Moulders with injection presses of about 100 to 200 tonnes need a take-out robot that stands on the press's fixed platen. It reaches into the open mould from above, lifts out the moulding and the runner of a three-plate mould, which lie in separate gaps, and carries both out beside the press. There it lays the moulding face down and drops the runner.

The main buyer hires such robots out by the month. Each unit moves between presses and moulds, is run by people new to it, and gets knocked, driven into its ends and overhauled between hires. Pick-up and put-down points must be set from a pendant without tools, and must still be right after transport. If power or air fails, no arm may sink and nothing held may drop. The shop air is warm (up to 40 °C) and dusty.

The maker is a machine builder with machining, sheet-metal, welding, paint and assembly shops, and the trade's usual suppliers of castings, forgings, mouldings, extrusions, gears, electronics and automation components.

| Target or limit | Value |
|---|---|
| Volume | 300 a year |
| Moulding with its tool | 3 kg, centre of mass up to 100 mm from the tool face |
| Runner | 0.5 kg |
| Travel across the press | at least 1,050 mm |
| Travel along the press | moulding 220 mm, runner 110 mm |
| Tool face in front of the foot's middle | out to 730 mm |
| Reach below the platen's top | 480 mm |
| Time in the open mould / full cycle | 2.5 s / 7 s |
| Room, moving parts included | 2,200 across, 1,500 along, 1,550 mm above the platen |
| Mass | 200 kg |
| Supply | 220 V single-phase, 2.3 kW; air at 0.49 MPa |
| Platen threads | four M12, 260 mm across by 140 mm along |
| Press signals | EUROMAP 67 |
| Stop function | ISO 13849-1, PL d |

## Design

## Two gaps, one opening

The time in the mould settles the layout. A 690 mm descent at 1.5 m/s with 10 m/s² ramps takes 0.69/1.5 + 1.5/10 = 0.61 s. Two moves of 100 mm along the press at 5 m/s² take 0.28 s each, and gripping about 0.2 s. One visit is then 2.0 s. A single arm with two grips would have to visit both gaps, 4.0 s against the 2.5 s allowed. So I use two arms that go down together.

Air cylinders would be simple for these strokes, but they stop at mechanical stops, and the points must be set from a pendant. The traverse, both kicks (the moves along the press) and both lifts therefore get servos, with multi-turn absolute encoders that need no battery, so the positions survive transport. The wrist and the runner grip have only two positions each and stay on air.

A telescopic arm would stand lower, but it needs a second guide and belt over the mould. A single-stage arm with 700 mm of stroke tops out at 1,390 mm, inside the headroom, so I keep it single.

## 90 kg past the end of the foot

I estimate the moving mass at 90 kg with payload. The control box rides on the carriage. That adds about 17 kg, but only mains, earth, pendant, press cable and air then pass through the traverse chain. With a fixed cabinet, over twenty motor leads, sensor leads and tubes would have to.

At full travel the carriage is 870 mm outside the foot's edge. The pedestal's top therefore reaches out to x = 570, which leaves 450 mm of free beam. The beam is a 160 x 80 x 8 steel tube, I = 3.5 x 10⁶ mm⁴ with its rounded corners. 883 N at 450 mm bends it 0.036 mm; from the foot's edge it would be 0.26 mm. Twist matters more, as the arms hang well forward and tip the carriage with about 280 N m. A closed tube turns only 0.0002 rad over that length, about 0.15 mm at a tool 800 mm out.

The same moment loads the guides. Across rails 110 mm apart it gives 280/0.110 = 2.5 kN, and with half the weight about 1.5 kN on each front block; braking adds about 0.5 kN sideways. Size 20 blocks are rated at 17.8 kN. In a run the worst foot bolt sees (768 + 180 + 360)/0.28/2 + 280/0.16/2 = 3.2 kN, from carriage, beam, braking and forward tipping. Hitting the end buffers, with 101 J over 20 mm, adds about 2 x 101/0.02 x 0.5/0.28/2 = 9,000 N, as the moving mass is centred about 0.5 m up. An M12 of class 12.9 is proofed at 82 kN.

The traverse motor gives 3.18 N m. Through 5:1 and a 24-tooth, 8 mm pulley that is 0.95 x 3.18 x 5/0.0306 = 494 N rated, 1,236 N peak and 3.2 m/s. At top speed about 60 % of the peak is left, 742 N, enough for 8 m/s². Uncapped, 1.2 m would take 2√(1.2/8) = 0.78 s. Two such runs in 7 s would average 340 N rms, under the rating.

## Two slides on one belt

A running belt with its motor at the beam's end would need a belt for each slide. I clamp the belt instead and let the motors ride. Each drive leads the belt between two idlers and round its pulley, so both kick slides work on one belt and two shared size 15 rails. The traverse and the lifts use the same idea.

The kick beam is a 65 x 120 aluminium extrusion. Its load of about 255 N m gives 3 MPa and roughly 0.1 mm at the outer slide. A kick motor of 0.64 N m gives 127 N rated and 318 N peak; 22 kg at 5 m/s² needs 110 N.

A lift carries about 8 kg, 78 N, against 253 N rated. Each lift motor has a spring-applied brake, which needs only 78 x 0.0239/5 = 0.37 N m to hold the arm. If belt or brake fails, 8 kg falling 0.71 m and then 20 mm into the head buffer brings 57 J, and the buffer is good for 62 J; the loaded arm must still be weighed. People work beneath, so a sprung latch on each slide must also catch the raised arm. This is missed so far: how the latch lets go before each descent, what proves that it has caught, and what its seat on the arm can bear have to be worked out.

The arm is a 30 x 40 extrusion with the tubes inside. With the tool 912 mm below the lower guide block, it bends about 0.035 mm per newton: 3 kg at 5 m/s² moves it 0.5 mm, and its own mass adds to that. That is the softest place in the robot, and it sets how long a kick must settle.

The wrist needs 3 x 9.81 x 0.122 = 3.6 N m at rest. A 32 mm cylinder, with a lever of 15 mm at the ends of the swing, gives 4.5 N m on its weaker side after 15 % for friction. It holds the tool upright with its full bore, 5.9 N m, which allows 5.9/(3 x 0.122) - 9.8 = 6 m/s² upward. The controller therefore starts a loaded arm up at 5 m/s² and not at 10. The runner cylinder pushes with 154 N; the grip at the jaws is to be tested.

## What 300 a year asks of the shapes

Pedestal and beam are welded from plate, bar and tube. Rail seats are ground after welding, because welding moves them. The rear rail lies against pins and the front one follows it through the carriage. Plates that locate bearings, reducers or guides are milled. The box, trays, ducts and covers are laser-cut and folded from 1.5 to 2 mm sheet. Some 320 m of kick beam and 640 m of arm a year justify extrusion dies. The two beam caps are moulded in ABS with 1° of draft. Rails, blocks, motors, reducers, belts, chains, pneumatics and amplifiers are bought.

## Leads, stopping and hard use

Each slide's leads pass a gland, a kick chain and a sheet duct; what goes on to the hand crosses a lift chain and runs down inside the arm. Every chain end clamps its leads.

A stop runs through two monitored channels to a safety relay. It cuts the valves at once, then torque and mains 0.5 s later. The traverse needs at most 90 x 3.2/742 = 0.39 s to brake. The wrist valve has a closed centre, and the grip valves keep their position behind check valves.

Two 62 J buffers at each end of the traverse stop the coasting carriage from 1.6 m/s. A runaway at 3.2 m/s has 460 J, and they do not stop that. A loaded product slide at its motor's full speed would bring 25 J to a 21 J buffer, also slightly too much. The runner slide would bring 21 J and have no margin, and two slides that met head-on at full speed would bring 45 J to the one buffer between them. The amplifiers therefore cap the traverse at 1.3 m/s and the kicks at 0.8 m/s: with the motors' push that makes 76 + 25 = 101 J and 13 + 5 = 18 J, which the buffers take. 1.2 m then takes 1.2/1.3 + 1.3/8 = 1.09 s. The controller keeps the slides apart. An amplifier that fails may still run past its cap, and for that the buffers are too weak. Before release the robot needs a speed monitor outside the amplifiers that cuts the torque in time, or shock absorbers for the full speeds.

## Building and overhaul

Beam and rails go on the pedestal first. The carriage runs on from the end, and the traverse stops follow. The slides run on from the kick beam's outer end before its stops and cap close it. The arms run into their blocks from above, and their foot plates, belts and hands follow. The lift chains are hung, the box is filled, the other chains follow, and the covers come last. The foot plate anchors the lift belt with its own screws, so a damaged wrist or gripper comes off while the arm hangs on its belt.

## Against the brief

- Volume: the processes suit 300 a year.
- Payload: force and torque are met for 3 kg at 100 mm, as the loaded arm starts up at no more than 5 m/s²; settling and the 0.5 kg runner grip are to be tested.
- Travel across: met, 1,200 mm. Along: met, 250 and 125 mm.
- Tool face: met, 817 mm out. Depth: met, 540 mm for the tool and 582 mm for the jaws.
- Times: 2.1 s in the mould with the gentler start, and 2.1 + 2 x 1.09 + 2 x 0.61 + 0.2 = 5.7 s in all, to be tested.
- Room: met, 1,936 x 1,361 x 1,390 mm, with the chains' bends at full travel.
- Mass: estimated at 180 kg, to be weighed.
- Supply: motor ratings of 2,200 W and 79 W at 24 V make 2.28 kW before losses, so all motors at full rating would exceed 2.3 kW; the cycle's draw with losses has to be worked out and measured. The wrist is sized at 0.49 MPa.
- Platen threads: met by four 13.5 mm holes, 260 by 140 mm apart; the model has only two of the four M12 screws, and these sit 18 mm too high to reach the threads, so they must be lowered on to the foot and the others added. EUROMAP 67: the 50-pole connector is there; the signals are to be tested on a press.
- PL d: to be validated.
- Power or air failure: the brakes hold the arms once closed. Nothing yet keeps the motors' torque on until then, so an arm may sink a little first; the closing time has to be bridged before release. Trapped air keeps the jaws shut and the wrist in place; for how long is to be tested. A moulding held only by suction is lost when the ejector's air goes, so this is missed for suction tools. These must also hold it with spring-shut fingers, which count in the 3 kg; how they reach round a moulding has to be worked out with each tool.
- Points set from a pendant: the servos allow it. The robot itself has only the pendant's socket, so I buy a pendant with a stop button and an enabling switch for each one and pack it with the robot. The encoders keep their positions through transport, but in plain 13.5 mm holes the foot could turn by 1.5/148 rad from one end of its play to the other, 8 mm at the tool over the mould and up to 13.5 mm beside the press. Two opposite holes are therefore countersunk to 24 mm for split tapered rings. I buy the rings and pack them loose with the M12 screws; the model shows only their seats. They close on the screws as these are tightened; how closely the foot then returns to its place on a platen is to be tested.
- Driven into its ends: for a falling arm, open until the loaded arm is weighed; met on the traverse and the kicks at their capped speeds, with 101 J on 124 J of buffers and 18 J on 21 J; missed for a runaway past the caps. A lift at 1.5 m/s brings 23 J down to its 62 J buffer, which is met, and 17 J up to a 21 J one, without the rotor's share, which has to be worked out.
- Knocks: not shown; the blow that a lowered arm can take has to be worked out at its upper cable slot, just under the guide block.
- New users: not shown; teaching by pendant is to be tried with them.
- Warm, dusty air: a 120 mm fan should keep the box about 10 K above the shop, to be tested. That is 50 °C in a 40 °C shop, which the ratings of amplifiers and supply must allow. Unfiltered, it would blow the shop's dust over the amplifiers, so a mat in a clip-on cover lies over its inlet, under the box. Mat and box must be cleaned between hires, and the 10 K is to be tested with the mat in.

One limit remains. With the arm up, the tool's centre is only 150 to 160 mm above the platen, so a moulding that hangs lower than that cannot cross it upright. The runner, held at 108 to 118 mm, has the same limit. I have to ask the buyer how far his mouldings and runners hang. A pedestal up to 60 mm higher would still reach 480 mm down.

To the buyer: the model that follows still lacks the arm latches, the guard against a runaway and the means to hold an arm until its brake has closed. I cannot release it before they are in place, nor any mould's suction tool before it has its spring-shut fingers.

design.py (build123d, millimetres) builds the pieces and their assembly, and ends with product, the parts list, where each made piece names the folder of its shop programs. Its other words: bodies: what moves as one, the first standing still; joins: how the copies of a body hold; joints: a tree, each at 0 in the pose drawn; loops: pins that close a linkage; couples: gears, screws, belts and cables; cables: drawn only; order: each copy with the way it comes from, and how far; show: about six seconds of the product at work; stands: false if it is held, hung or bolted down; mounted: what a wall, door or bench holds; hosted: borne by the machine named in part_of; slings: cloth or cord fast to two bodies; part_of: the larger machine; yearly: how many are made in a year; spec: the ratings, loads, sizes and flows of such a product; drives: what moves each axis; tools: tool points with their payload. Part 1 of 5:

FILE: design.py
"""Two-arm traverse take-out robot for an injection moulding machine: five belt-driven servo axes, an air wrist and an air runner gripper."""

import math
from collections import defaultdict, namedtuple
from contextlib import contextmanager
from types import SimpleNamespace as Sizes

from build123d import *


X, Y, Z = Vector(1, 0, 0), Vector(0, 1, 0), Vector(0, 0, 1)
BOTH = (-1, 1)

# Standard fasteners, by thread size. Cap screws are class 12.9 and button screws 10.9, set with thread locker
PITCH = {3: 0.5, 4: 0.7, 5: 0.8, 6: 1.0, 8: 1.25}
CORE = {3: 2.5, 4: 3.3, 5: 4.2, 6: 5.0, 8: 6.8}
CLEAR = {3: 3.4, 4: 4.5, 5: 5.5, 6: 6.6, 8: 9, 12: 13.5}
SINK = {4: 8.2, 5: 9.5, 6: 11, 8: 14}
CAP_HEAD = {3: (5.5, 2.5), 4: (7, 3), 5: (8.5, 4), 6: (10, 5), 8: (13, 6), 12: (18, 10)}  # ISO 4762: head, key
BUTTON_HEAD = {3: (5.7, 1.65, 2), 4: (7.6, 2.2, 2.5), 5: (9.5, 2.75, 3), 6: (10.5, 3.3, 4), 8: (14, 4.4, 5)}  # ISO 7380: head, height, key
WASHER = {6: (6.4, 12, 1.6), 8: (8.4, 16, 1.6)}  # ISO 7089: bore, outside, thickness
CLINCH_HOLE, STANDOFF_HOLE, STANDOFF_L = 5.4, 4.2, 8
THIN, SHEET = 1.5, 2  # covers; brackets and chassis. The inside bend radius is one thickness
CLIP_T, CLIP_REACH = 1.5, 12  # a cable clip: its foot, and from its screw to the leads
BUFFER, LARGE_BUFFER, BUFFER_STUD = Sizes(d=20, l=30, stud=6), Sizes(d=30, l=40, stud=8), 10  # polyurethane: 21 and 62 J at half their length

# Profile rails with their blocks, to the makers' common sizes 15 and 20
GUIDE_20 = Sizes(w=20, h=17.5, waist=14.6, hole=6, head=9.5, sink=8.5, top=30, gap=4.6, wide=44, long=77.5, steel=50.5, bx=36, by=32, screw=5, deep=6)
GUIDE_15 = Sizes(w=15, h=15, waist=11, hole=4.5, head=7.5, sink=5.3, top=28, gap=4.3, wide=34, long=61.4, steel=39.4, bx=26, by=26, screw=4, deep=5)
RAIL_PITCH, SHOULDER = 60, 2  # a master rail or block is pushed against a shoulder so high before its screws are tightened

# Belt drives. Origin: the middle of the reducer's face, z along its shaft; the belt runs along x on the -y side
RATIO, MOUNT_T, PILOT_DEPTH, PULLEY_AT = 5, 12, 4, 15
RACE_PRESS = 0.01  # an M7 seat: the idlers' outer rings turn under the belt's load
LARGE = Sizes(  # 80 mm frame and HTD 8M belt
    name="Large", frame=80, length=95, adapter=35, pilot=60, circle=70, screw=6, shaft=20, key=6, key_l=22, key_depth=3.5, set_screw=(6, 12),
    motor_pilot=70, motor_circle=90, motor_shaft=19, motor_shaft_l=35, hub=44, hub_screw=14.5,
    pitch=8, teeth=24, outside=59.75, flange=66, width=25, band=2.2, tooth=3.4, groove=5.4,
    idler=80, bearing="6001", bore=12, ring=17.1, race=28, race_w=8, lip=6, circlip=(29.4, 1.2), axle_screw=(8, 40), axle_hole=8.5,
    clamp_l=50, clamp_w=50, grip_t=8, clamp_t=12, clamp_sink=5.5, clamp_holes=(34, 37), clamp_screw=(5, 16), pull_screw=6)
SMALL = Sizes(  # 60 mm frame and HTD 5M belt
    name="Small", frame=60, length=84, adapter=30, pilot=40, circle=52, screw=5, shaft=14, key=5, key_l=16, key_depth=3, set_screw=(5, 10),
    motor_pilot=50, motor_circle=70, motor_shaft=14, motor_shaft_l=30, hub=40, hub_screw=12,
    pitch=5, teeth=30, outside=46.6, flange=51, width=15, band=1.7, tooth=2.1, groove=3.2,
    idler=50, bearing="6900", bore=10, ring=13.8, race=22, race_w=6, lip=2, circlip=(23, 1), axle_screw=(6, 30), axle_hole=6.6,
    clamp_l=30, clamp_w=32, grip_t=6, clamp_t=10, clamp_sink=0, clamp_holes=(20, 24), clamp_screw=(4, 16), pull_screw=5)
TRAVERSE_MOTOR_L, KICK_MOTOR_L, LIFT_MOTOR_L = 98, 72, 108  # without the encoder cap
SPEED_CAPS = {"Traverse": 1300, "Kick": 800, "Lift": 1500}  # mm/s, set in the amplifiers; the end buffers take the first two
MOTOR_FLANGE, ENCODER_L, BRAKE_L, PLUG_H = 8, 20, 24, 12
BELT_BITE = 0.2  # the belt's tension presses its soft back so far onto the idlers
HUB_SCREW_AT, HUB_SEAT = 12, 4  # the clamp screw of a reducer's input hub
PULL_DEPTH = 22  # thread for the traverse belt's tension screw
GRIP_W, GRIP_BOLTS, TAKE_UP = 80, 66, 10  # the traverse belt's grips are bolted down through slots once it is tight
HEEL_L, HEEL_H, HEEL_THREAD, CORD_AT = 12, 14, 8, 0.6  # a small grip is pulled by its heel, on the line of the belt's cords
STUD_L, STUD_IN = 35, 6.5  # its tension stud

# Cable chains. r: half the distance between the fixed and the moving run; bend: the tightest radius; sag: the upper run's slope
# where it meets the bend; side: the side that the moving end is screwed by (1: outer); lanes: each lead's diameter, place across and layer
Chain = namedtuple("Chain", "w h r bend sag fixed moving side lanes")
SUPPLY_LANES = {"mains": (9, 17.5, 0), "earth": (4, 10, 0), "pendant": (7, 3.5, 0), "press": (10, -7, 0), "air": (8, -18, 0)}
SLIDE_LANES = {"lift encoder": (5, 11.5, -4), "kick encoder": (5, 11.5, 4), "lift motor": (6, 5, -4), "kick motor": (6, 5, 4), "arm switch": (3, -1, -4), "kick switch": (3, -1, 4),
               "tube 1": (4, -5.5, -4), "tube 2": (4, -5.5, 4), "hand": (3, -10.5, 0)}
TOOL_LANES = {f"tool {k + 1}": (6, -9 - 7 * (k // 2), -4 * BOTH[k % 2]) for k in range(4)}
TRAVERSE_CHAIN = Chain(50, 28, 75, 63, 8, 160, 635, -1, SUPPLY_LANES)
KICK_CHAIN = Chain(50, 28, 85, 70, 25, 90, 212, -1, {name: (d, across + 8, layer) for name, (d, across, layer) in SLIDE_LANES.items()} | TOOL_LANES)
RUNNER_KICK_CHAIN = Chain(34, 24, 85, 85, 0, 110, 50, -1, SLIDE_LANES)  # behind the kick beam
PRODUCT_CHAIN = Chain(50, 28, 75, 75, 0, 594, 217, 1, {"tube 1": (4, -20, 0), "tube 2": (4, -14, 0), "hand": (3, -9, 0)} | {name: (6, 18 - 7 * k, 0) for k, name in enumerate(TOOL_LANES)})
RUNNER_CHAIN = Chain(34, 24, 77, 77, 0, 586, 209, 1, {"tube 1": (4, 6, 0), "tube 2": (4, 0, 0), "hand": (3, -6, 0)})
LINK_PITCH, LINK_WALL, CHAIN_HOLE_AT, CHAIN_HOLES, RELIEF_L = 22, 1.5, 15, 18, 8

# Pedestal
FOOT_L, FOOT_W, PLATE_T, FOOT_HOLES = 300, 180, 12, (260, 140)
RING_SEAT = 24  # two opposite foot holes are countersunk so wide, at 90 degrees, for the split tapered rings that come with the screws
PEDESTAL_H, PEDESTAL_W, CHEEK_T, WEB_T, WEB_INSET = 260, 100, 6, 3, 2
TOP_X, TOP_Z = (-185, 570), PEDESTAL_H - PLATE_T
NOSE_EDGE = [(148, PLATE_T), (148, 64, 42), (567, 200, 30), (567, TOP_Z)]
HEEL_EDGE = [(-182, TOP_Z), (-148, 165, 300), (-148, PLATE_T)]
CHEEK_WINDOW = [(270, 157, 5), (354, 182, 5), (360, 198, 4), (270, 198, 5)]
BEAM_BOLTS = [(-170 + 240 * k, 63 * s) for k in range(4) for s in BOTH]

# Traverse beam. Origin: the middle of its underside
BEAM_L, BEAM_W, BEAM_H, BEAM_WALL, BEAM_R, BEAM_X = 1800, 160, 80, 8, 12, 420
BEAM_TOP = PEDESTAL_H + BEAM_H
TRAVERSE_RAIL_L, RAIL_Y, PAD_W, PAD_T = 1690, 55, 25, 9.6  # the pads are ground from 10
DATUM_PAD_W, DATUM_PIN, DATUM_PIN_L, DATUM_PRESS, DATUM_PROUD = 30, 4, 12, 3.98, 3.5  # the rear rail lies against a row of pins
STOP_AT, STOP_T, STOP_W, STOP_H, STOP_FOOT, STOP_FOOT_T, STOP_HOLES = 852, 16, 70, 55, 50, 10, (33, 48)
TRAVERSE_BELT_L = 1640
TRAVERSE_BELT_X = STOP_AT - (STOP_FOOT + TRAVERSE_BELT_L) / 2  # the far grip lies against its stop, the near one tensions
CAP_AT, CAP_WALL, CAP_PLAY, CAP_DRAFT, CAP_FOOT, CAP_NOSE, CAP_EDGE, CAP_HOLES = 878, 3, 1.2, 1, 28, 74, 3, (11, 100)
CAP_LIFT = 0.8  # the cap sits high, as its screws draw it toward the beam's underside
TRAY_L, TRAY_W, TRAY_BACK, TRAY_LIP = 1290, 95, 52, 25
TRAY_SCREWS, TRAY_SCREW_Z = [45 + 300 * k for k in range(5)], 40
INLETS, INLET_Z, INLET_D, INLET_SHELL, AIR_HOLE = (23, 53, 78), 28, 20, 30, 12  # mains, pendant, air, across the tray's end
PRESS_SOCKET, PRESS_FLANGE, PRESS_FLANGE_T, PRESS_CUTOUT, PRESS_HOLES = (220, 47), (102, 56), 4, (74, 48), (92, 42)  # EUROMAP 67: 50 poles in a size 32 A housing, under the tray
FENCE_SOCKET = (320, 78)
REGULATOR_X, REGULATOR_Z, REGULATOR_HOLES = -110, 310, 30

# Carriage. Origin: the middle of the plate's top
CARRIAGE_L, CARRIAGE_W, CARRIAGE_T, BLOCK_X, BLOCK_SINK = 320, 160, 22, 115, 9
DECK = BEAM_TOP + PAD_T + GUIDE_20.top + CARRIAGE_T - SHOULDER
CARRIAGE_KEEL = (GUIDE_20.wide / 2 + 1 - RAIL_Y, RAIL_Y - GUIDE_20.wide / 2)  # its rear edge is the blocks' shoulder
TRAY_Z = DECK - 2 * TRAVERSE_CHAIN.r - SHEET
TRAVERSE_BEND = (805, 128, DECK + TRAVERSE_CHAIN.h / 2 - TRAVERSE_CHAIN.r)
BUFFER_PLATE_T, BUFFER_PLATE_W, BUFFER_PLATE_Z = 12, 88, (-35.5, -0.5)
CARRIAGE_BUFFERS, BUFFER_PLATE_SCREWS = [(20 * s, -20) for s in BOTH], [(37 * s, -8) for s in BOTH]
DRIVE_X, DRIVE_Z, TRAVERSE_IDLERS = 42, 52, (-49, 49)
DRIVE_Y = PULLEY_AT + (LARGE.width + 5) / 2
TRAVERSE_DROP = DECK + DRIVE_Z - (BEAM_TOP + LARGE.grip_t + LARGE.band)  # pulley's axis to the belt's back
BELT_WINDOW, WINDOW_R = [(93, -18), (93, 17), (61, 17), (61, 31)], 3.5  # half of it
BRACKET_HOLES, BRACKET_EAR, BRACKET_CHIN = 140, 20, 58
SWITCHES, SWITCH_GAP, SWITCH_L = [(-44, 28), (-44, -28)], 2, 62  # zone, overtravel
KICK_BOLTS, KICK_DOWELS, KICK_BOLT_SINK = [(x, y * s) for x, y in ((-68, 62), (-68, 20), (-102, 20)) for s in BOTH], [(-84, -68), (-84, 68)], 13
DOWEL_PRESS, DOWEL_SLIP = 7.97, 8.02  # for ISO 2338 pins, 8 m6
BOX_SCREWS, GEAR_SCREWS = [(-148, -25), (-148, 55), (-30, 60), (148, 25)], [(-37, -53), (150, -53)]

# Kick beam. Origin: the middle of its rail face, over the traverse beam's middle
KICK_X, KICK_W, KICK_H, KICK_Y = -53, 65, 120, (-996, 80)
KICK_Z = DECK + KICK_H / 2
KICK_WALLS = Sizes(back=6, rail=10, floor=9, roof=8)
KICK_RAIL_L, KICK_RAIL_Y, KICK_RAIL_Z, SEAT_L, SEAT_W, SEAT_DEPTH = 808, -534, 48, 840, 17, SHOULDER
SEAT_Z = KICK_RAIL_Z + (SEAT_W - GUIDE_15.w) / 2  # each rail lies against its seat's inner edge
KICK_STOP_Z, KICK_STOP_W, KICK_STOP_H, KICK_STOP_SINK = 13, 20, 25, 10
PLUG_AT, PLUG_D = (-113, -18), 14
KICK_CAP_L, KICK_CAP_SCREWS = 40, [(-976, 45), (-976, -45)]
KICK_BELT_L, KICK_BELT_Y, KICK_BELT_BACK, KICK_TAKE_UP = 735, -508, -9, 7
KICK_BELT_Z = KICK_H / 2 + SMALL.clamp_w / 2
POST_X, POST_T, POST_H, POST_HOLES = (-45, -1), 14, 25, (-38, -18)
POST_AT = KICK_BELT_L / 2 + HEEL_L + POST_T / 2
POSTS = (KICK_BELT_Y - POST_AT - KICK_TAKE_UP, KICK_BELT_Y + POST_AT)
KICK_TRAY_Y, KICK_TRAY_W, KICK_TRAY_Z, KICK_TRAY_DROP = (-932, -240), 97, -8, 30
KICK_TRAY_BAY, KICK_TRAY_BAY_W = -490, 141  # from here on it also carries the runner slide's chain
KICK_TRAY_SCREWS = [(-900 + 210 * k, KICK_TRAY_Z - 20) for k in range(4)]
KICK_BEND = (-131, -912, KICK_TRAY_Z + KICK_CHAIN.h / 2 + KICK_CHAIN.r)
RUNNER_KICK_BEND = (-181, -369, KICK_TRAY_Z + RUNNER_KICK_CHAIN.h / 2 + RUNNER_KICK_CHAIN.r)

# Slides. Origin: on the arm's middle line at the kick beam's middle height; y points away from the other arm
ARM_W, ARM_D, SLIDE_T = 30, 40, 15
SLIDE_FRONT = -ARM_W / 2 - GUIDE_15.top
SLIDE_BACK = SLIDE_FRONT - SLIDE_T
SLIDE_MID = SLIDE_FRONT - SLIDE_T / 2
ARM_X = KICK_X - SEAT_DEPTH + GUIDE_15.top - SLIDE_BACK
PRODUCT = Sizes(name="Product", y=-586, way=-1, kick_root=2, chain=PRODUCT_CHAIN, chain_x=63, kick_chain=KICK_CHAIN, kick_bend=KICK_BEND)
RUNNER = Sizes(name="Runner", y=-419, way=1, kick_root=22, chain=RUNNER_CHAIN, chain_x=53, kick_chain=RUNNER_KICK_CHAIN, kick_bend=RUNNER_KICK_BEND)
SLIDE_TOP, SLIDE_BOTTOM, SLIDE_INNER, RIB_W = 162, -120, 22, 5
COVER_X, COVER_INNER, COVER_WIDE, COVER_NARROW, COVER_BOTTOM, RIM_INNER = 15, 30, 160, 140, -76, 50
COVER_TOP = SLIDE_TOP - 0.5  # the cover slides in under the chain mast's foot
COVER_EDGE = [(106, COVER_BOTTOM), (COVER_NARROW, -40), (COVER_NARROW, 54), (COVER_WIDE, 71), (COVER_WIDE, COVER_TOP)]
COVER_SLOTS = [((65, 53 - 28 * k), (99, 85 - 28 * k)) for k in range(3)] + [((65, 80), (71, 86)), ((93, -4), (99, 2))]
COVER_SCREWS, MAST_SCREWS = [(COVER_WIDE, 142), (COVER_NARROW, -27)], (68, 82, 140)
SLIDE_EDGE = [(-SLIDE_INNER, SLIDE_BOTTOM, 3), (42, SLIDE_BOTTOM, 3), (42, -73, 8), (104, -73, 4), (COVER_NARROW - THIN, -37, 4), (COVER_NARROW - THIN, 59, 8), (COVER_WIDE - THIN, 76, 4),
              (COVER_WIDE - THIN, SLIDE_TOP, 3), (-SLIDE_INNER, SLIDE_TOP, 3)]
KICK_BLOCKS, LIFT_BLOCKS, SLIDE_SINK = [(v, s * KICK_RAIL_Z) for v in (10, 95) for s in BOTH], (-88, 95), 7
BUFFER_BAR, BUFFER_BAR_L, BUFFER_BAR_Y, BUFFER_BAR_HOLES = 22, 136, 28, (-35, 0, 35)  # behind the plate
KICK_SWITCH, ARM_SWITCH, ARM_SWITCH_H, ARM_SWITCH_TAB, ARM_SWITCH_HOLES, CLIP_AT = (120, -18), (31, -48), 8, 4, (13, 21), (45, 145)  # under the cover
LIFT_MOTOR, LIFT_IDLERS, LIFT_RECESS, REDUCER_HOLE = (120, 125), (19, 89), 8, 61  # the idlers lie so far below the pulley
LIFT_FACE = SLIDE_FRONT + LIFT_RECESS
LIFT_BELT_X = LIFT_FACE + PULLEY_AT + (SMALL.width + 5) / 2
LIFT_BELT_BACK = ARM_D / 2 + SMALL.grip_t + SMALL.band
LIFT_DROP = LIFT_MOTOR[0] - LIFT_BELT_BACK
LIFT_PLATE, LIFT_PLATE_HOLES = 70, 56
IDLER_BAR_W, IDLER_BAR_HOLES, IDLER_PITCH = 25, 28, LIFT_IDLERS[1] - LIFT_IDLERS[0]
IDLER_BAR_AT = (LIFT_BELT_BACK + SMALL.idler / 2 - BELT_BITE, LIFT_MOTOR[1] - sum(LIFT_IDLERS) / 2)
KICK_IDLERS, KICK_DROP, KICK_PLATE_HOLES, KICK_OFFSET = (-32, 32), 66, 26, 26  # each kick motor stands so much nearer the box than its plate's root
KICK_MOTOR_X = KICK_X + KICK_BELT_BACK - KICK_DROP - ARM_X
KICK_SWITCH_X = KICK_X + 8 + SWITCH_GAP - ARM_X  # over the head of an M8 screw
KICK_FACE = KICK_BELT_Z + PULLEY_AT + (SMALL.width + 5) / 2
BRACKET_X, BRACKET_FLANGE, LIGHTENING_D = 92, 38, 13
MAST_LEFT, MAST_POST, MAST_HEEL, MAST_TOP, MAST_KNEE, MAST_CHAIN_Z = -96, 36, 60, 311, 190, 229
MAST_T, MAST_RIGHT, MAST_SHOULDER = 3, 94, 211
MAST_Y = (158, 158 + MAST_T)
MAST_HOLES = [211 + 27 * k for k in range(4)]
MAST_SLOTS = [((50, 288 - 19 * k), (70, 268 - 19 * k)) for k in range(2)] + [((63, 294), (70, 287)), ((50, 250), (57, 243))]
DUCT_X, DUCT_Z, DUCT_NOTCH, DUCT_SHELF, DUCT_LIP = (-245, SLIDE_BACK - 2), (160, 216), (-166, 201), 54, 20
DUCT_SCREWS = [(-82, 182), (-82, 202)]

# Arms, in the slide's frame
ARM_L, ARM_FOOT, LIFT_RAIL_L, ARM_PORTS, PORT_DEPTH = 1060, -162, 1040, (20, 30), 16
ARM_HEAD, ARM_MID = ARM_FOOT + ARM_L, ARM_FOOT + ARM_L / 2
ARM_HOLLOW = [(11, 10, 1), (5, 10, 2), (5, 16, 1), (-5, 16, 1), (-5, 10, 2), (-9, 10, 1)]  # half of it
ARM_SLOTS, ARM_SLOT, ARM_SIDE_HOLE = (-110, 555), (52, 16), 9.8
HEAD_T, FOOT_T, FOOT_SINK, ANCHOR_EAR = 12, 10, 5.5, 8
PULL_AT = (LIFT_BELT_X, ARM_D / 2 + SMALL.grip_t + CORD_AT)
ADAPTER_HOLES = [(0, s * ARM_PORTS[1] / 2) for s in BOTH]  # the hands are screwed to the foot plate
WRIST_HOLES = ADAPTER_HOLES + [(s * ARM_PORTS[0] / 2, 0) for s in BOTH]
ARM_DOG_L, ARM_DOG_Z, ARM_DOG_X, ARM_DOG_HOLES = 48, -52, 2, 30  # it covers the arm switch for the top 30 of the stroke
LIFT_BELT_L = 1030
HANGER_Z, HANGER_H, HANGER_TAB, HANGER_SCREWS, HANGER_CHAIN, HANGER_PITCH = 566, 132, 23, 100, 40, 32
HANGER_SLOTS = [(40, 54), (62, 80)]  # they take either chain's screws

# Wrist. Origin: under the foot plate, on the arm's middle line
WRIST_W, WRIST_Y, WRIST_WALL, WRIST_ROOF, WRIST_FRONT_L = 46, (-25, 21.5), 4, 8, 136
FLIP_STROKE, CYLINDER_PIVOT, HUB_R, EYE_R, PIN_D, BUSH_D, BUSH_L = 30, -20, 10, 8, 8, 12, 12
CRANK = (FLIP_STROKE / 2, -FLIP_STROKE / 2)  # from the flip axis
FLIP_AXIS = (-CRANK[0], -153)
FLIP_W, FLIP_Z, FLIP_FACE, FLIP_T, ROD_EYE_W, SIDE_PLAY = 50, (-15, 37), 21, 8, 12, 0.2
TOOL_HOLES, TOOL_Z = 25, 15
WRIST_CORNER, CRANK_PRESS, BUSH_OVER = 4.5, 7.98, 0.03  # bushes are sold r7 outside
PIN_L, PIN_PLAY, CLIP_SEAT, CLIP_GROOVE = 52, 0.03, WRIST_W / 2 + 0.1, (6, 0.75)  # DIN 6799 size 6
JUNCTION_Z, FLIP_STOP_Z = -30, -126
BARREL_R, FLIP_SWITCH_H, FLIP_SWITCHES = 17, 6, (-40, -40 - FLIP_STROKE)  # on the barrel, over the piston's middle when flipped and when upright
SWITCH_RAIL, SWITCH_FOOT, SWITCH_NECK = (10, BARREL_R + 3), (7, (BARREL_R + 0.2, BARREL_R + 1.8)), 4  # the cylinder's T-slotted switch rail
BAR_Y, BAR_Z, BAR_T, BAR_W, BAR_L, BAR_DROP, BAR_SCREWS = 6, -50, 4, 30, 94, 52, (-30, -44)
UNIONS, UNION_D = [24 + 19 * k for k in range(4)], 14

# Runner gripper. Origin as for the wrist
ADAPTER_L, ADAPTER_STEM, ADAPTER_FLANGE, SHANK_D, SHANK_L, ADAPTER_SCREWS = 91, (30, 20), 8, 12, 50, (-50, -78)
JAW_PIVOT, JAW_OPEN, JAW_T, JAW_GAP, JAW_PIN, CROSS_PIN = -152, 20, 4, 1.6, 4, 3
FINGER_BORE, FINGER_T = 20, 24
JAW_BORE, JAW_BOSS = 4.03, JAW_T + JAW_GAP - 0.05
CROSS_SHUT, CROSS_OPEN = 10, 17  # height of the piston's cross pin over the jaws' pivot
JAW_EDGE = [(0, -32), (5, -32, 1), (9, -18, 6), (5, -2, 4), (5, 7, 4), (13, 16, 4), (6, 23, 4), (-5, 12, 4), (-5, -4, 4), (0, -8.5, 3)]
JAW_WIDE, JAW_GROOVES, JAW_GROOVE_D, JAW_GROOVE_DEPTH = -10.5, [-28 + 5.6 * k for k in range(3)], 5.2, 1.3  # a sprue seats between the ribs
JAW_SLOT = [(0, CROSS_SHUT), (CROSS_OPEN * math.sin(math.radians(JAW_OPEN)), CROSS_OPEN * math.cos(math.radians(JAW_OPEN)))]

# Control box, in the carriage's frame
BOX_W, BOX_Y, BOX_H, BOX_R, BOX_SKIRT, BOX_LIP = 330, (-80, 250), 280, 36, 45, 22
BOX_HALF, BOX_ROOF = BOX_W / 2 - THIN, BOX_H - THIN
VENT, VENT_PITCH, VENT_ROWS = (32, 5), 42, [(106, 212, 6), (127, 198, 7), (106, 184, 6)]  # right slot, height, count
FRONT_LIP_SCREWS, BACK_LIP_SCREWS = ([(x, y) for x in (-100, 20)] for y in (BOX_Y[0] + 13, BOX_Y[1] - 13))
HOOD_TOP_SCREWS, BACK_FOOT_SCREWS = FRONT_LIP_SCREWS + BACK_LIP_SCREWS, [(x, BOX_Y[1] - 13) for x in (-140, -45, 45, 140)]
HOOD_SIDE_SCREWS = [(60, 20), (220, 20)]
CHAIN_GATE, ENTRY_L, ENTRY_HOLES = ((TRAVERSE_BEND[1] - 24, TRAVERSE_BEND[1] + 24), 28), 13, 30
ENTRY_AT = ((BOX_W - ENTRY_L) / 2, TRAVERSE_BEND[1])
TOW_X, TOW_W, TOW_T, TOW_SCREWS = (95, 215), 56, 3, [(x, TRAVERSE_BEND[1] + 18 * s) for x in (106, 136) for s in BOTH]
SOCKETS, SOCKET_D, FRONT_CLIP = [(93, 18), (124, 18)], 16, (23, 11)
GLAND_X, GLAND_Z, GLAND_D, GLAND_FLATS = -142, {"Runner": 28, "Product": 80, "Tool": 132}, 32, 36
GLAND_HOLES = {"lift encoder": (-7.5, 4), "kick encoder": (-7.5, -4), "lift motor": (-0.5, 8), "kick motor": (-0.5, -8), "arm switch": (1, 2.3), "kick switch": (1, -2.3),
               "tube 1": (7.5, 4), "tube 2": (7.5, -4), "hand": (5, 0), "tool 1": (-5, -5), "tool 2": (-5, 5), "tool 3": (5, -5), "tool 4": (5, 5)}  # in the sealing inserts
BEACON_AT, BEACON_D, BEACON_BASE, BEACON_H, BEACON_HOLES = (83, -30), 58, 33, 83, 36
# What the box holds
BACK_WALL = BOX_Y[1] - SHEET
AMPLIFIER_X, AMPLIFIER_Z, AMPLIFIER_H, AMPLIFIER_D, AMPLIFIER_HOLES = (-123, -53, 127), 154, 150, 130, 130  # product arm, runner arm, traverse; 50 of free air above and below
AMPLIFIER_ROWS, AMPLIFIER_COLUMN = (-55, -20, 20, 55), 13  # encoder, motor, bus and mains plugs
FAN_AT, FAN_SIZE, FAN_T, FAN_HOLES = (-85, 165), 120, 25, 105  # in the floor, under the amplifiers
FAN_GUARD_T, FAN_GUARD_H = 3, 10  # the filter under the floor, over the fan's inlet: its flange and its whole height
OUTLETS = [(x, 238 + 10 * k) for x in (-118, -76, 112) for k in range(3)] + [(122, 24 + 10 * k) for k in range(5)]  # in the back wall
RESISTOR_AT, RESISTOR_HOLES, RESISTOR_FOOT = (36, 248), (35, 37), 3.7
MANIFOLD_AT, MANIFOLD_W, MANIFOLD_BASE, MANIFOLD_HOLES, VALVE_PITCH, VALVE_TOP, COIL_TOP = (-88, 18), 56, 24, 108, 19, 51, 58  # on the kick beam
GEAR_X, GEAR_Y, GEAR_H, GEAR_FOOT = (-45, 158), -38, 268, 24
STAY_AT, STAY_D, STAY_L = (-37, 258), 10, BACK_WALL - GEAR_Y
EARTH_AT = Sizes(beam=(30, 315), gear=(140, 125), back=(145, 245), hood=(100, 200))  # studs, on bare metal
EARTH_BARS, EARTH_BAR_HOLES, EARTH_BAR_H, EARTH_WAYS = Sizes(tray=(75, 12), box=(133, 92)), 38, 12, [7 * k - 10.5 for k in range(4)]  # on bare metal
LUG_END, NUT_H = (16, 0, 2.3), 3.2
BOARD_AT, BOARD, BOARD_HOLES, BOARD_T = (62, 202), (180, 120), [(x, 55 * s) for x in (-85, -28, 28, 85) for s in BOTH], 1.6
STANDOFFS = [(BOARD_AT[0] + x, BOARD_AT[1] + y) for x, y in BOARD_HOLES]
TERMINAL_Y = 52  # the board's two rows of plugs; each plug has its place along its row, the upper (-1) or the lower (1)
TERMINALS = {"Supply": (-76, -1), "Controller": (-63, -1), "Mould sensors": (-44, -1), "Traverse switches": (-11, -1), "Safety relay": (14, -1), "Beacon": (42, -1), "Pendant": (67, -1),
             "Valves": (-66, 1), "Fan": (-41, 1), "Arms": (-11, 1), "Brakes": (14, 1), "Press": (56, 1)}
SUPPLY_AT, SUPPLY_HOLES = (74, 203), (105, 77)
FILTER_AT, FILTER_HOLES = (132, 196), 40
CONTROLLER_AT, CONTROLLER_HOLES = (26, 76), 112
DIN_AT, DIN_L, DIN_HOLES, RELAY_X, CONTACTOR_X, BREAKER_X = (40, 160), 110, 80, -2, 32.5, 74

TRAVERSE_RANGE, LIFT_RANGE, FLIP_RANGE = [-180, 1020], [-690, 10], [0, 90]
KICK_RANGE = {"Product": [-195, 55], "Runner": [0, 125]}
OVERRUN = 2  # so far past a range the overtravel switches trip and the kick buffers touch; the traverse buffers touch 30 later
CAM_W, CAM_H, LIMIT_CAM_L, ZONE_CAM_L = 10, 8, 60, 530
LIMIT_CAMS = [(SWITCHES[1][0] + end + s * (OVERRUN + LIMIT_CAM_L / 2), SWITCHES[1][1]) for s, end in zip(BOTH, TRAVERSE_RANGE)]
ZONE_CAM = (LIMIT_CAMS[1][0] + (LIMIT_CAM_L - ZONE_CAM_L) / 2, SWITCHES[0][1])  # over it the arms are clear of the press
KICK_ENDS = [(arm.way, arm.y + KICK_RANGE[arm.name][arm is RUNNER]) for arm in (PRODUCT, RUNNER)]
KICK_STOPS = [(y + s * (BUFFER_BAR_Y + BUFFER_BAR_L / 2 + BUFFER.l + OVERRUN + KICK_STOP_W / 2), KICK_STOP_Z) for s, y in KICK_ENDS]
KICK_DOGS = [(y + s * (KICK_SWITCH[0] + OVERRUN + CAP_HEAD[8][0] / 2), KICK_SWITCH[1]) for s, y in KICK_ENDS]  # screw heads


# ---------------------------------------------------------------- sketches and features


def grid(du, dv, about=(0, 0)):
    return [(about[0] + a * du / 2, about[1] + b * dv / 2) for a in (BOTH if du else (0,)) for b in (BOTH if dv else (0,))]


def square_on(circle):
    return grid(circle / math.sqrt(2), circle / math.sqrt(2))


def on_x(x, points):
    return [(x, y, z) for y, z in points]


def on_y(y, points):
    return [(x, y, z) for x, z in points]


def on_z(z, points):
    return [(x, y, z) for x, y in points]


def frame(at, z=Z, x=None):
    return Location(Plane(at, x_dir=x or (Y if abs(Vector(z).X) > 0.9 else X), z_dir=z))


def rail_holes(length):
    count = int((length - 14) // RAIL_PITCH) + 1
    return [(k - (count - 1) / 2) * RAIL_PITCH for k in range(count)]


def outline(corners):
    """A face from corners (u, v) or (u, v, radius)."""
    spots, edges, ends = [Vector(c[0], c[1]) for c in corners], [], []
    for k, corner in enumerate(corners):
        here = spots[k]
        back, on = (spots[k - 1] - here).normalized(), (spots[(k + 1) % len(spots)] - here).normalized()
        if len(corner) < 3:
            ends.append((here, here))
            continue
        r, half = corner[2], math.radians(back.get_angle(on)) / 2
        ends.append((here + back * (r / math.tan(half)), here + on * (r / math.tan(half))))
        edges.append(Edge.make_three_point_arc(ends[-1][0], here + (back + on).normalized() * (r / math.sin(half) - r), ends[-1][1]))
    edges += [Edge.make_line(a[1], b[0]) for a, b in zip(ends, ends[1:] + ends[:1]) if (a[1] - b[0]).length > 1e-6]
    face = Face(Wire(edges))
    return face if face.normal_at().Z > 0 else -face


def rectangle(us, vs, r=0):
    return outline([(u, v, r) if r else (u, v) for u, v in ((us[0], vs[0]), (us[1], vs[0]), (us[1], vs[1]), (us[0], vs[1]))])


def span(size, middle=0):
    return middle - size / 2, middle + size / 2


def slot(a, b, width):
    """A round-ended slot between two centres."""
    a, b = Vector(*a), Vector(*b)
    along = (b - a).normalized() * (width / 2)
    across = Z.cross(along)
    return outline([(p.X, p.Y, width / 2) for p in (a - along - across, b + along - across, b + along + across, a - along + across)])


def hexagon(flats):
    return outline([(flats / math.sqrt(3) * math.cos(k * math.pi / 3), flats / math.sqrt(3) * math.sin(k * math.pi / 3)) for k in range(6)])


def beside(line, gap):
    """The line of corners moved to its left, with radii that stay concentric."""
    spots = [Vector(c[0], c[1]) for c in line]
    lefts = [Z.cross((b - a).normalized()) for a, b in zip(spots, spots[1:])]
    moved = []
    for corner, spot, a, b in zip(line, spots, lefts[:1] + lefts, lefts + lefts[-1:]):
        spot = spot + (a + b) * (gap / (1 + a.dot(b)))
        moved.append((spot.X, spot.Y, *[r - math.copysign(1, a.cross(b).Z) * gap for r in corner[2:]]))
    return moved


def bent(line, t):
    """The section of a bent sheet that lies to the left of the line."""
    line = list(line)
    for k in range(1, len(line) - 1):
        a, b, c = (Vector(p[0], p[1]) for p in line[k - 1:k + 2])
        if len(line[k]) < 3:
            line[k] = (*line[k], 2 * t if (b - a).cross(c - b).Z > 0 else t)
    return outline(line + beside(line, t)[::-1])


def along_x(xs, *faces, mode=Mode.ADD):
    """Extrudes sketches (y, z) from one x to another; along_y takes (x, z), along_z (x, y)."""
    extrude([Plane.YZ.offset(xs[0]) * f for f in faces], amount=xs[1] - xs[0], dir=X, mode=mode)


def along_y(ys, *faces, mode=Mode.ADD):
    extrude([Plane.XZ.offset(-ys[0]) * f for f in faces], amount=ys[1] - ys[0], dir=Y, mode=mode)


def along_z(zs, *faces, mode=Mode.ADD):
    extrude([Plane.XY.offset(zs[0]) * f for f in faces], amount=zs[1] - zs[0], dir=Z, mode=mode)


def block(xs, ys, zs, r=0, mode=Mode.ADD):
    along_z(zs, rectangle(xs, ys, r), mode=mode)


def turned(profile, mode=Mode.ADD):
    """Revolves corners (radius, z) about z."""
    revolve(Plane.XZ * outline(profile), Axis.Z, mode=mode)


def tube(bore, outside, zs, edge=0):
    (a, b), r, big = zs, bore / 2, outside / 2
    turned([(r + edge, a), (big - edge, a), (big, a + edge), (big, b - edge), (big - edge, b), (r + edge, b), (r, b - edge), (r, a + edge)] if edge else [(r, a), (big, a), (big, b), (r, b)])


def bosses(d, points, way, length, mode=Mode.ADD):
    with Locations(*[frame(p, way) for p in points]):
        Cylinder(d / 2, length, align=(Align.CENTER, Align.CENTER, Align.MIN), mode=mode)


def holes(d, points, way, depth):
    bosses(d, points, way, depth, Mode.SUBTRACT)


def blind_taps(size, points, way, depth):
    holes(size, points, way, depth)
    holes(CORE[size], points, way, depth + 2.5 * PITCH[size])


def counterbores(size, points, way, depth, sink):
    holes(CLEAR[size], points, way, depth)
    holes(SINK[size], points, way, sink)


# ---------------------------------------------------------------- pedestal and traverse beam


def make_pedestal_foot():
    with BuildPart() as foot:
        block(span(FOOT_L), span(FOOT_W), (0, PLATE_T), 8)
        holes(CLEAR[12], on_z(0, grid(*FOOT_HOLES)), Z, PLATE_T)
        deep = (RING_SEAT - CLEAR[12]) / 2
        with Locations(*on_z(PLATE_T - deep, grid(*FOOT_HOLES)[::3])):
            Cone(CLEAR[12] / 2, RING_SEAT / 2, deep, align=(Align.CENTER, Align.CENTER, Align.MIN), mode=Mode.SUBTRACT)
    return foot.part


def make_pedestal_cheek():
    with BuildPart() as cheek:
        along_z((0, CHEEK_T), outline(NOSE_EDGE + HEEL_EDGE))
        along_z((0, CHEEK_T), outline(CHEEK_WINDOW), mode=Mode.SUBTRACT)
    return cheek.part


def pedestal_web(edge):
    with BuildPart() as web:
        along_y(span(PEDESTAL_W - 2 * CHEEK_T), bent(beside(edge, WEB_INSET), WEB_T))
    return web.part


def make_nose_web():
    return pedestal_web(NOSE_EDGE)


def make_heel_web():
    top, knee = Vector(*HEEL_EDGE[0]), Vector(*HEEL_EDGE[1][:2])
    down = (knee - top).normalized()
    start = top + down * ((WEB_INSET + WEB_T) * down.X / -down.Y)  # its square end just meets the top plate
    return pedestal_web([(start.X, start.Y), *HEEL_EDGE[1:]])


def make_pedestal_top():
    with BuildPart() as top:
        block(TOP_X, span(BEAM_W), (0, PLATE_T), 6)
        holes(CLEAR[8], on_z(0, BEAM_BOLTS), Z, PLATE_T)
    return top.part


def stop_bolts():
    return [p for middle in grid(2 * STOP_AT, 0) for p in grid(*STOP_HOLES, middle)]


def grip_bolts():
    return grid(TRAVERSE_BELT_L - LARGE.clamp_l, GRIP_BOLTS, (TRAVERSE_BELT_X, 0))


def make_traverse_tube():
    with BuildPart() as beam:
        along_x(span(BEAM_L), rectangle(span(BEAM_W), (0, BEAM_H), BEAM_R))
        along_x(span(BEAM_L), rectangle(span(BEAM_W - 2 * BEAM_WALL), (BEAM_WALL, BEAM_H - BEAM_WALL), BEAM_R - BEAM_WALL), mode=Mode.SUBTRACT)
        holes(8, [(x - BEAM_X, y, 0) for x, y in BEAM_BOLTS], Z, BEAM_WALL)
        holes(4, on_z(0, grid(2 * (CAP_AT + CAP_HOLES[0]), CAP_HOLES[1])), Z, BEAM_WALL)
        holes(5, [(x, s * RAIL_Y, BEAM_H) for x in rail_holes(TRAVERSE_RAIL_L) for s in BOTH], -Z, BEAM_WALL)
        holes(8, on_z(BEAM_H, stop_bolts()), -Z, BEAM_WALL)
        holes(6, on_z(BEAM_H, grip_bolts()), -Z, BEAM_WALL)
        behind = [(x, TRAY_Z + TRAY_SCREW_Z) for x in TRAY_SCREWS] + grid(REGULATOR_HOLES, 0, (REGULATOR_X, REGULATOR_Z))
        holes(5, [(x - BEAM_X, BEAM_W / 2, z - PEDESTAL_H) for x, z in behind], -Y, BEAM_WALL)
        holes(4, [(EARTH_AT.beam[0] - BEAM_X, BEAM_W / 2, EARTH_AT.beam[1] - PEDESTAL_H)], -Y, BEAM_WALL)
    return beam.part


def make_rail_pad():
    with BuildPart() as pad:
        block(span(TRAVERSE_RAIL_L), span(PAD_W), (0, PAD_T))
        holes(5, [(x, 0, 0) for x in rail_holes(TRAVERSE_RAIL_L)], Z, PAD_T)
    return pad.part


def datum_pins():
    return [(x, (GUIDE_20.w + DATUM_PIN) / 2) for x in rail_holes(TRAVERSE_RAIL_L)[::3]]


def make_datum_pad():
    """Carries the master rail. Origin: under that rail's middle."""
    with BuildPart() as pad:
        block(span(TRAVERSE_RAIL_L), (-PAD_W / 2, DATUM_PAD_W - PAD_W / 2), (0, PAD_T))
        holes(5, [(x, 0, 0) for x in rail_holes(TRAVERSE_RAIL_L)], Z, PAD_T)
        holes(DATUM_PRESS, on_z(0, datum_pins()), Z, PAD_T)  # press fit
    return pad.part


def make_cam(length):
    with BuildPart() as cam:
        block(span(length), span(CAM_W), (0, CAM_H))
    return cam.part


def beam_cap_body(wall):
    """The cap's outside, or with wall = 0 its room. It narrows from the rim at x = 0 by the mould's draft."""
    grow, less = CAP_PLAY + wall, CAP_NOSE * math.tan(math.radians(CAP_DRAFT))
    high = BEAM_H / 2 + CAP_PLAY + CAP_WALL
    side = beside([(-5, -high - 0.5), (CAP_FOOT, -high - 0.5), (CAP_NOSE, high + 0.5), (-5, high + 0.5)], CAP_WALL - wall)
    with BuildPart() as body:
        loft([Plane.YZ.offset(x) * rectangle(span(BEAM_W + 2 * g), span(BEAM_H + 2 * g), BEAM_R - 4 + g) for x, g in ((0, grow), (CAP_NOSE, grow - less))], ruled=True)
        along_y(span(2 * BEAM_W), outline(side), mode=Mode.INTERSECT)
        fillet(body.faces().filter_by(lambda f: f.normal_at().X > 0.5).edges(), CAP_EDGE + wall)
    return body.part


def make_beam_cap():
    outside, room = beam_cap_body(CAP_WALL), beam_cap_body(0)
    with BuildPart() as cap:
        add(outside)
        add(room, mode=Mode.SUBTRACT)
        holes(CLEAR[4], on_z(-BEAM_H / 2, grid(0, CAP_HOLES[1], (CAP_HOLES[0], 0))), -Z, 2 * CAP_WALL)
    return cap.part


def make_stop_block():
    with BuildPart() as stop:
        block(span(STOP_FOOT), span(STOP_W), (0, STOP_FOOT_T))
        block(span(STOP_T), span(STOP_W), (0, STOP_H))
        holes(CLEAR[8], on_z(0, grid(*STOP_HOLES)), Z, STOP_FOOT_T)
        holes(CLEAR[LARGE.pull_screw], [(-STOP_T / 2, 0, LARGE.grip_t + LARGE.band + LARGE.clamp_t / 2)], X, STOP_T)
    return stop.part


def make_traverse_tray():  # behind the beam
    chain_end = (TRAVERSE_BEND[0] - TRAVERSE_CHAIN.fixed + CHAIN_HOLE_AT, TRAVERSE_BEND[1] - BEAM_W / 2)
    with BuildPart() as tray:
        along_x((3 * SHEET, TRAY_L), bent([(0, TRAY_BACK), (0, 0), (TRAY_W, 0), (TRAY_W, TRAY_LIP)], SHEET))
        along_y((7, TRAY_W - 7), bent([(0, TRAY_BACK), (0, 0), (10, 0)], SHEET))  # inlet panel
        holes(CLEAR[5], [(x, 0, TRAY_SCREW_Z) for x in TRAY_SCREWS], Y, SHEET)
        holes(CLINCH_HOLE, on_z(0, grid(0, CHAIN_HOLES, chain_end) + grid(*PRESS_HOLES, PRESS_SOCKET)), Z, SHEET)
        holes(INLET_D + 0.3, [(0, y, INLET_Z) for y in INLETS[:2]], X, SHEET)
        holes(CLEAR[4], on_z(0, grid(EARTH_BAR_HOLES, 0, EARTH_BARS.tray)), Z, SHEET)
        block(*map(span, PRESS_CUTOUT, PRESS_SOCKET), (0, SHEET), 3, Mode.SUBTRACT)
        holes(SOCKET_D + 0.3, on_z(0, [FENCE_SOCKET]), Z, SHEET)
        holes(AIR_HOLE, [(0, INLETS[2], INLET_Z)], X, SHEET)
    return tray.part


# ---------------------------------------------------------------- carriage and kick beam


def carriage_block_holes():
    return [p for middle in grid(2 * BLOCK_X, 2 * RAIL_Y) for p in grid(GUIDE_20.bx, GUIDE_20.by, middle)]


def make_carriage_plate():
    with BuildPart() as plate:
        block(span(CARRIAGE_L), span(CARRIAGE_W), (SHOULDER - CARRIAGE_T, 0), 3)
        block(span(CARRIAGE_L), CARRIAGE_KEEL, (-CARRIAGE_T, 0))
        along_z((-CARRIAGE_T, 0), outline([(DRIVE_X + s * x, y, WINDOW_R) for s in BOTH for x, y in BELT_WINDOW[::s]]), mode=Mode.SUBTRACT)
        counterbores(5, on_z(0, carriage_block_holes()), -Z, CARRIAGE_T, BLOCK_SINK)
        counterbores(8, on_z(-CARRIAGE_T, KICK_BOLTS), Z, CARRIAGE_T, KICK_BOLT_SINK)
        holes(6, on_z(0, BOX_SCREWS + GEAR_SCREWS + grid(BRACKET_HOLES, 0, (DRIVE_X, DRIVE_Y - MOUNT_T / 2))), -Z, CARRIAGE_T)
        holes(DOWEL_PRESS, on_z(0, KICK_DOWELS), -Z, CARRIAGE_T)  # press fit
        holes(8, on_z(0, SWITCHES), -Z, CARRIAGE_T)  # M8 x 1
        for s in BOTH:
            blind_taps(6, on_x(s * CARRIAGE_L / 2, BUFFER_PLATE_SCREWS), -s * X, 11)
    return plate.part


def make_buffer_plate():
    with BuildPart() as plate:
        block((0, BUFFER_PLATE_T), span(BUFFER_PLATE_W), BUFFER_PLATE_Z)
        holes(CLEAR[6], on_x(0, BUFFER_PLATE_SCREWS), X, BUFFER_PLATE_T)
        holes(LARGE_BUFFER.stud, on_x(0, CARRIAGE_BUFFERS), X, BUFFER_PLATE_T)
    return plate.part


def idler_axes(drive, idlers, drop):
    return [(x, drive.idler / 2 - BELT_BITE - drop) for x in idlers]


def drive_seat(drive):
    """In a motor plate: the reducer's H7 pilot bore and screw holes."""
    holes(drive.pilot, [(0, 0, 0)], Z, PILOT_DEPTH)
    holes(drive.shaft + 16, [(0, 0, 0)], Z, MOUNT_T)
    counterbores(drive.screw, on_z(MOUNT_T, square_on(drive.circle)), -Z, MOUNT_T, drive.screw)


def make_traverse_motor_plate():
    half = [(BRACKET_CHIN, LARGE.idler / 2 - TRAVERSE_DROP - 12, 6), (BRACKET_CHIN, -DRIVE_Z, 2.8), (BRACKET_HOLES / 2 + 8, -DRIVE_Z), (BRACKET_HOLES / 2 + 8, BRACKET_EAR - DRIVE_Z), (43, BRACKET_EAR - DRIVE_Z, 6), (43, 43, 12)]
    with BuildPart() as plate:
        along_z((0, MOUNT_T), outline(half + [(-c[0], *c[1:]) for c in half[::-1]]))
        drive_seat(LARGE)
        holes(LARGE.axle_screw[0], on_z(0, idler_axes(LARGE, TRAVERSE_IDLERS, TRAVERSE_DROP)), Z, MOUNT_T)
        holes(CLEAR[6], on_y(-DRIVE_Z, grid(BRACKET_HOLES, 0, (0, MOUNT_T / 2))), Y, BRACKET_EAR)
    return plate.part


def kick_beam_section():
    hollow = rectangle((KICK_WALLS.back - KICK_W, -KICK_WALLS.rail), (KICK_WALLS.floor - KICK_H / 2, KICK_H / 2 - KICK_WALLS.roof), 1)
    return Face(rectangle((-KICK_W, 0), span(KICK_H), 2).outer_wire(), [hollow.outer_wire()])


def make_kick_beam():
    rails = [s * KICK_RAIL_Z for s in BOTH]
    seat = span(SEAT_L - SEAT_W, KICK_RAIL_Y)
    with BuildPart() as beam:
        along_y(KICK_Y, kick_beam_section())
        along_x((-SEAT_DEPTH, 0), *[slot((seat[0], z), (seat[1], z), SEAT_W) for z in span(2 * SEAT_Z)], mode=Mode.SUBTRACT)
        holes(4, on_x(0, [(KICK_RAIL_Y + y, z) for y in rail_holes(KICK_RAIL_L) for z in rails] + KICK_CAP_SCREWS), -X, KICK_WALLS.rail)
        holes(8, on_x(0, KICK_STOPS + KICK_DOGS), -X, KICK_WALLS.rail)
        holes(PLUG_D, on_x(0, [PLUG_AT]), -X, KICK_WALLS.rail)
        holes(5, on_x(-KICK_W, KICK_TRAY_SCREWS), X, KICK_WALLS.back)
        holes(5, [(x, y, KICK_H / 2) for x in POST_HOLES for y in POSTS], -Z, KICK_WALLS.roof)
        holes(4, [(x - KICK_X, y, KICK_H / 2) for x, y in grid(0, MANIFOLD_HOLES, MANIFOLD_AT)], -Z, KICK_WALLS.roof)
        holes(8, [(x - KICK_X, y, -KICK_H / 2) for x, y in KICK_BOLTS], Z, KICK_WALLS.floor)
        holes(DOWEL_SLIP, [(x - KICK_X, y, -KICK_H / 2) for x, y in KICK_DOWELS], Z, KICK_WALLS.floor)  # slip fit
    return beam.part


def make_kick_cap():
    """Origin: the inside of its end wall, at the beam's rail face."""
    back, high, rim = -KICK_W - 1.2 - THIN, KICK_H / 2 + 0.8 + THIN, KICK_CAP_L - THIN
    with BuildPart() as cap:
        along_z(span(KICK_H - 2 * THIN), bent([(back, rim), (back, -THIN), (THIN, -THIN), (THIN, rim)], THIN))
        along_x((back + 2.2 * THIN, -1.2 * THIN), bent([(rim, high), (-THIN, high), (-THIN, -high), (rim, -high)], THIN))
        holes(CLEAR[4], [(0, y - KICK_Y[0] + SHEET, z) for y, z in KICK_CAP_SCREWS], X, THIN)
    return cap.part


def make_kick_tray():
    """Origin: its top, at the kick beam's back."""
    chain_ends = [(arm.kick_bend[0] + KICK_W, arm.kick_bend[1] + arm.kick_chain.fixed - CHAIN_HOLE_AT) for arm in (PRODUCT, RUNNER)]
    with BuildPart() as tray:
        along_y(KICK_TRAY_Y, bent([(0, -KICK_TRAY_DROP), (0, 0), (3 * SHEET - KICK_TRAY_W, 0)], SHEET))
        along_y((KICK_TRAY_Y[0], KICK_TRAY_BAY - 2 * SHEET), bent([(-10, 0), (-KICK_TRAY_W, 0), (-KICK_TRAY_W, 10)], SHEET))
        block((-KICK_TRAY_BAY_W, -8), (KICK_TRAY_BAY, KICK_TRAY_Y[1]), (-SHEET, 0), 4)
        block((6 - KICK_TRAY_W, -27), (KICK_TRAY_Y[0] - 32, KICK_TRAY_Y[0] + 10), (-SHEET, 0), 4)  # tongue under the chain's bend
        holes(CLEAR[5], [(0, y, z - KICK_TRAY_Z) for y, z in KICK_TRAY_SCREWS], -X, SHEET)
        holes(CLINCH_HOLE, on_z(0, [p for end in chain_ends for p in grid(CHAIN_HOLES, 0, end)]), -Z, SHEET)
    return tray.part


def make_belt_post():
    with BuildPart() as post:
        block(POST_X, span(POST_T), (0, POST_H))
        holes(CLEAR[5], [(x, 0, 0) for x in POST_HOLES], Z, POST_H)
        holes(CLEAR[5], [(KICK_BELT_BACK + SMALL.band - CORD_AT, -POST_T / 2, SMALL.clamp_w / 2)], Y, POST_T)
    return post.part


def make_kick_stop():
    with BuildPart() as stop:
        block(span(KICK_STOP_W), span(KICK_STOP_W), (0, KICK_STOP_H))
        counterbores(8, [(0, 0, KICK_STOP_H)], -Z, KICK_STOP_H, KICK_STOP_SINK)
    return stop.part


# ---------------------------------------------------------------- belt drives: made pieces


def belt_middle(drive):
    return PULLEY_AT + (drive.width + 5) / 2

def idler_profile(drive):
    """Origin: the roller's inner face. Both bearings are pressed in against the lip, and a circlip keeps them there."""
    r, seat, lip, length = drive.idler / 2, (drive.race - RACE_PRESS) / 2, drive.race / 2 - 2, drive.width + 3
    return [(lip, 0), (r, 0), (r, length - 0.5), (r - 0.5, length), (seat + 0.5, length), (seat, length - 0.5), (seat, drive.lip), (lip, drive.lip)]


def make_idler(drive):
    with BuildPart() as idler:
        turned(idler_profile(drive))
        holes(drive.circlip[0], [(0, 0, drive.lip + 2 * drive.race_w)], Z, drive.circlip[1] + 0.1)  # DIN 472
    return idler.part


def axle_collar(drive):
    return PULLEY_AT + 1 + drive.lip - MOUNT_T


def axle_profile(drive):
    """Origin: on the motor plate. It ends flush with the bearings, whose inner rings lie between its collar and the washer."""
    collar, r = axle_collar(drive), drive.bore / 2
    end, wide = collar + 2 * drive.race_w, int(drive.ring) / 2
    return [(drive.axle_hole / 2, 0), (wide, 0), (wide, collar), (r, collar), (r, end - 0.5), (r - 0.5, end), (drive.axle_hole / 2, end)]


def make_idler_axle(drive):
    with BuildPart() as axle:
        turned(axle_profile(drive))
    return axle.part


def grip_face(drive):
    """The grooves and threads in the toothed half of a belt clamp. Origin: the middle of that face; the belt ends flush with it at +x."""
    teeth = [drive.clamp_l / 2 - (k + 0.5) * drive.pitch for k in range(6)]
    along_z((-drive.tooth - 0.2, 0), *[slot(*grid(0, drive.width - 0.8, (x, 0)), drive.groove) for x in teeth], mode=Mode.SUBTRACT)
    holes(drive.clamp_screw[0], on_z(0, grid(*drive.clamp_holes)), -Z, drive.grip_t)


def make_large_belt_grip():
    with BuildPart() as grip:
        block(span(LARGE.clamp_l), span(GRIP_W), (-LARGE.grip_t, 0))
        grip_face(LARGE)
        along_z((-LARGE.grip_t, 0), *[slot(*grid(TAKE_UP, 0, p), CLEAR[6]) for p in grid(0, GRIP_BOLTS)], mode=Mode.SUBTRACT)
    return grip.part


def make_small_belt_grip():
    end = SMALL.clamp_l / 2 + HEEL_L
    with BuildPart() as grip:
        block(span(SMALL.clamp_l), span(SMALL.clamp_w), (-SMALL.grip_t, 0))
        block((end - HEEL_L, end), span(SMALL.clamp_w), (-SMALL.grip_t, HEEL_H - SMALL.grip_t))
        grip_face(SMALL)
        blind_taps(SMALL.pull_screw, [(end, 0, CORD_AT)], -X, HEEL_THREAD)
    return grip.part


def make_belt_clamp(drive):
    """The plain half. Origin: the middle of the face on the belt's back."""
    size, screws = drive.clamp_screw[0], on_z(drive.clamp_t, grid(*drive.clamp_holes))
    with BuildPart() as clamp:
        block(span(drive.clamp_l), span(drive.clamp_w), (0, drive.clamp_t))
        holes(CLEAR[size], screws, -Z, drive.clamp_t)
        if drive is LARGE:  # the carriage's buffers pass over it
            holes(SINK[size], screws, -Z, drive.clamp_sink)
            blind_taps(drive.pull_screw, [(drive.clamp_l / 2, 0, drive.clamp_t / 2)], -X, PULL_DEPTH)
    return clamp.part


# ---------------------------------------------------------------- slides


def kick_block_holes():
    return [p for middle in KICK_BLOCKS for p in grid(GUIDE_15.bx, GUIDE_15.by, middle)]


def lift_block_holes():
    return [p for z in LIFT_BLOCKS for p in grid(GUIDE_15.by, GUIDE_15.bx, (0, z))]


def handed(part, arm):
    """Pieces are drawn for the runner arm; the product arm takes their mirror image."""
    if arm.way < 0:
        mirror(part, about=Plane.XZ, mode=Mode.REPLACE)


def kick_plate_screws(arm):
    return grid(KICK_PLATE_HOLES, 0, (arm.kick_root, KICK_FACE - MOUNT_T / 2))


def buffer_bar_screws():
    return [(BUFFER_BAR_Y + y, KICK_STOP_Z) for y in BUFFER_BAR_HOLES]


def arm_switch_screws():
    return [(ARM_SWITCH[0], ARM_SWITCH[1] + z) for z in ARM_SWITCH_HOLES]
